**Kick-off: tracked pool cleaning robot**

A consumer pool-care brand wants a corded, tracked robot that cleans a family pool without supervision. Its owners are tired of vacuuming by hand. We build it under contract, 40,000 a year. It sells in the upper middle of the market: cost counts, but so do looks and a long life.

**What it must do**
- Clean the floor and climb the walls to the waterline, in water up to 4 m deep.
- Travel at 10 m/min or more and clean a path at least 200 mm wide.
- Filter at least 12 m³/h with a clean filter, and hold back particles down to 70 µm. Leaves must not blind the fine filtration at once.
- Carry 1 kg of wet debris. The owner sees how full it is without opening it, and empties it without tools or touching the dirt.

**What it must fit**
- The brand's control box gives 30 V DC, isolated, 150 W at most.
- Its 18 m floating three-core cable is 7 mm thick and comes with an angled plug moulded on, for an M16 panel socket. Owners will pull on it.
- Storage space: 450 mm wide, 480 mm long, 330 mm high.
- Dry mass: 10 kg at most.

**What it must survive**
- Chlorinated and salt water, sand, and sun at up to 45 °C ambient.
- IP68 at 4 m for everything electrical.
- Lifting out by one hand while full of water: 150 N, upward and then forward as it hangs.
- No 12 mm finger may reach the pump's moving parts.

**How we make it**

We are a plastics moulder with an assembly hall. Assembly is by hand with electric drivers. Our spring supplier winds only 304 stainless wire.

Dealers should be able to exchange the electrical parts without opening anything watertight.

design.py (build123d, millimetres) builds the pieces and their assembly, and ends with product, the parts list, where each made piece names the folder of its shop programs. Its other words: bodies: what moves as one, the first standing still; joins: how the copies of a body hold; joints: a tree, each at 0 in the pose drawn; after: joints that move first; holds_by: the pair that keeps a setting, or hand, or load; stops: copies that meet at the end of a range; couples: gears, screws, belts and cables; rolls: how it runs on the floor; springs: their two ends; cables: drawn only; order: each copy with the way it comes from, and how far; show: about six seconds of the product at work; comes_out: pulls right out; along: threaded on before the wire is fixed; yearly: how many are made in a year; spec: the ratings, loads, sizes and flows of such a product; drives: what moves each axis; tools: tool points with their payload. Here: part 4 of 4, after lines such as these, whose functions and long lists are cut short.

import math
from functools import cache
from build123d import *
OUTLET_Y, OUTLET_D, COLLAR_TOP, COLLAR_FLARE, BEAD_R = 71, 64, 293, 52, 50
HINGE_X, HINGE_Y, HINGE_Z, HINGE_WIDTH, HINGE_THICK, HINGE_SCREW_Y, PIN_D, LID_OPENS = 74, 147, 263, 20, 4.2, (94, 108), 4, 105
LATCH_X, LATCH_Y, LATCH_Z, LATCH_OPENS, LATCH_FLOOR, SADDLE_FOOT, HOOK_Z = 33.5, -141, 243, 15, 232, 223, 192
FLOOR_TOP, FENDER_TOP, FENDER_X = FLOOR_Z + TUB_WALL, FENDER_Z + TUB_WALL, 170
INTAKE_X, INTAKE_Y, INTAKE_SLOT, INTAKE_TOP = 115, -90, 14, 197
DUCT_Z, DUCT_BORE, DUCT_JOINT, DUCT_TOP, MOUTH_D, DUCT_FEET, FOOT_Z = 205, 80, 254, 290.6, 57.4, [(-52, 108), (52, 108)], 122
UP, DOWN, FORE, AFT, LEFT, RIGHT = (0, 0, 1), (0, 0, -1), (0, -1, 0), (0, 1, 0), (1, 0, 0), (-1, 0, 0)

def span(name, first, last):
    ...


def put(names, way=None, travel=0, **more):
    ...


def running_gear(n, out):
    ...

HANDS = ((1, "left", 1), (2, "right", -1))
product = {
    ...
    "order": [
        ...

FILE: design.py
        {"group": "top", "steps": [
            put("Shell-1"), put("Rear trim-1", UP, 35), put(span("Trim screw", 1, 4), DOWN, 180), put("Left trim-1", LEFT, 95), put("Right trim-1", RIGHT, 95),
            put("Front panel-1", FORE, 80), put("Handle-1", FORE, 80), put(span("Handle screw", 1, 2), AFT, 40),
            put("@filter", UP, 250),  # it hangs on its rests, and goes down with the shell
            {"group": "lid", "steps": [put("Lid-1"), put("Lid gasket-1", DOWN, 70)]}, put("@lid", UP, 110), put(span("Hinge arm", 1, 2), DOWN, 180), put(span("Hinge screw", 1, 4), DOWN, 180), put("Hinge pin-1", RIGHT, 33), put("Hinge pin-2", LEFT, 33),
            put("Latch spring-1", UP, 50), {"group": "latch", "steps": [put("Catch-1"), put("Latch button-1", UP, 20), put(span("Latch screw", 1, 2), DOWN, 15)]},
            put("@latch", path=[[0, -2.5, 0], [0, 0, 100]]), *(put(f"Latch pin-{n}", path=[[s * 17, 0, 0], [0, 0, -36], [0, -70, 0]]) for n, _, s in HANDS),
            put(span("Rear float", 1, 2), DOWN, 130)]},
        put("@top", UP, 200), put(span("Shell screw", 1, 4), DOWN, 145), put("Rear grille-1", AFT, 40), put(span("Grille screw", 1, 2), AFT, 40),
        *running_gear(1, LEFT), *running_gear(2, RIGHT),
    ],
    "show": [
        {"move": {"roll": 300, "impeller": 1440}, "seconds": 2, "steady": True},
        {"move": {"roll": 0, "impeller": 2880}, "seconds": 1.5, "steady": True},
        {"move": {"latch": LATCH_OPENS}, "seconds": 0.4},
        {"move": {"lid": LID_OPENS}, "seconds": 1},
        {"move": {"canister": 200}, "seconds": 1.1},
    ],
    "spec": {
        "size": [400, 430, 300], "grams": 8000, "volts": 30, "watts": 150, "ip": 68, "depth_m": 4, "use": "outdoor, wet", "ambient": 45,
        "loads": [{"on": "Handle-1", "newtons": 150, "way": way} for way in (UP, FORE)],  # lifted full of water, then hanging
        "flows": [{"of": "water", "bar": 0.1, "in": [0, INTAKE_Y, FLOOR_TOP + 3], "out": [0, OUTLET_Y, DUCT_TOP - 4], "bore": 6}],  # bore: past the guard ring, where the narrowest section is about 2,400 mm2
    },
}
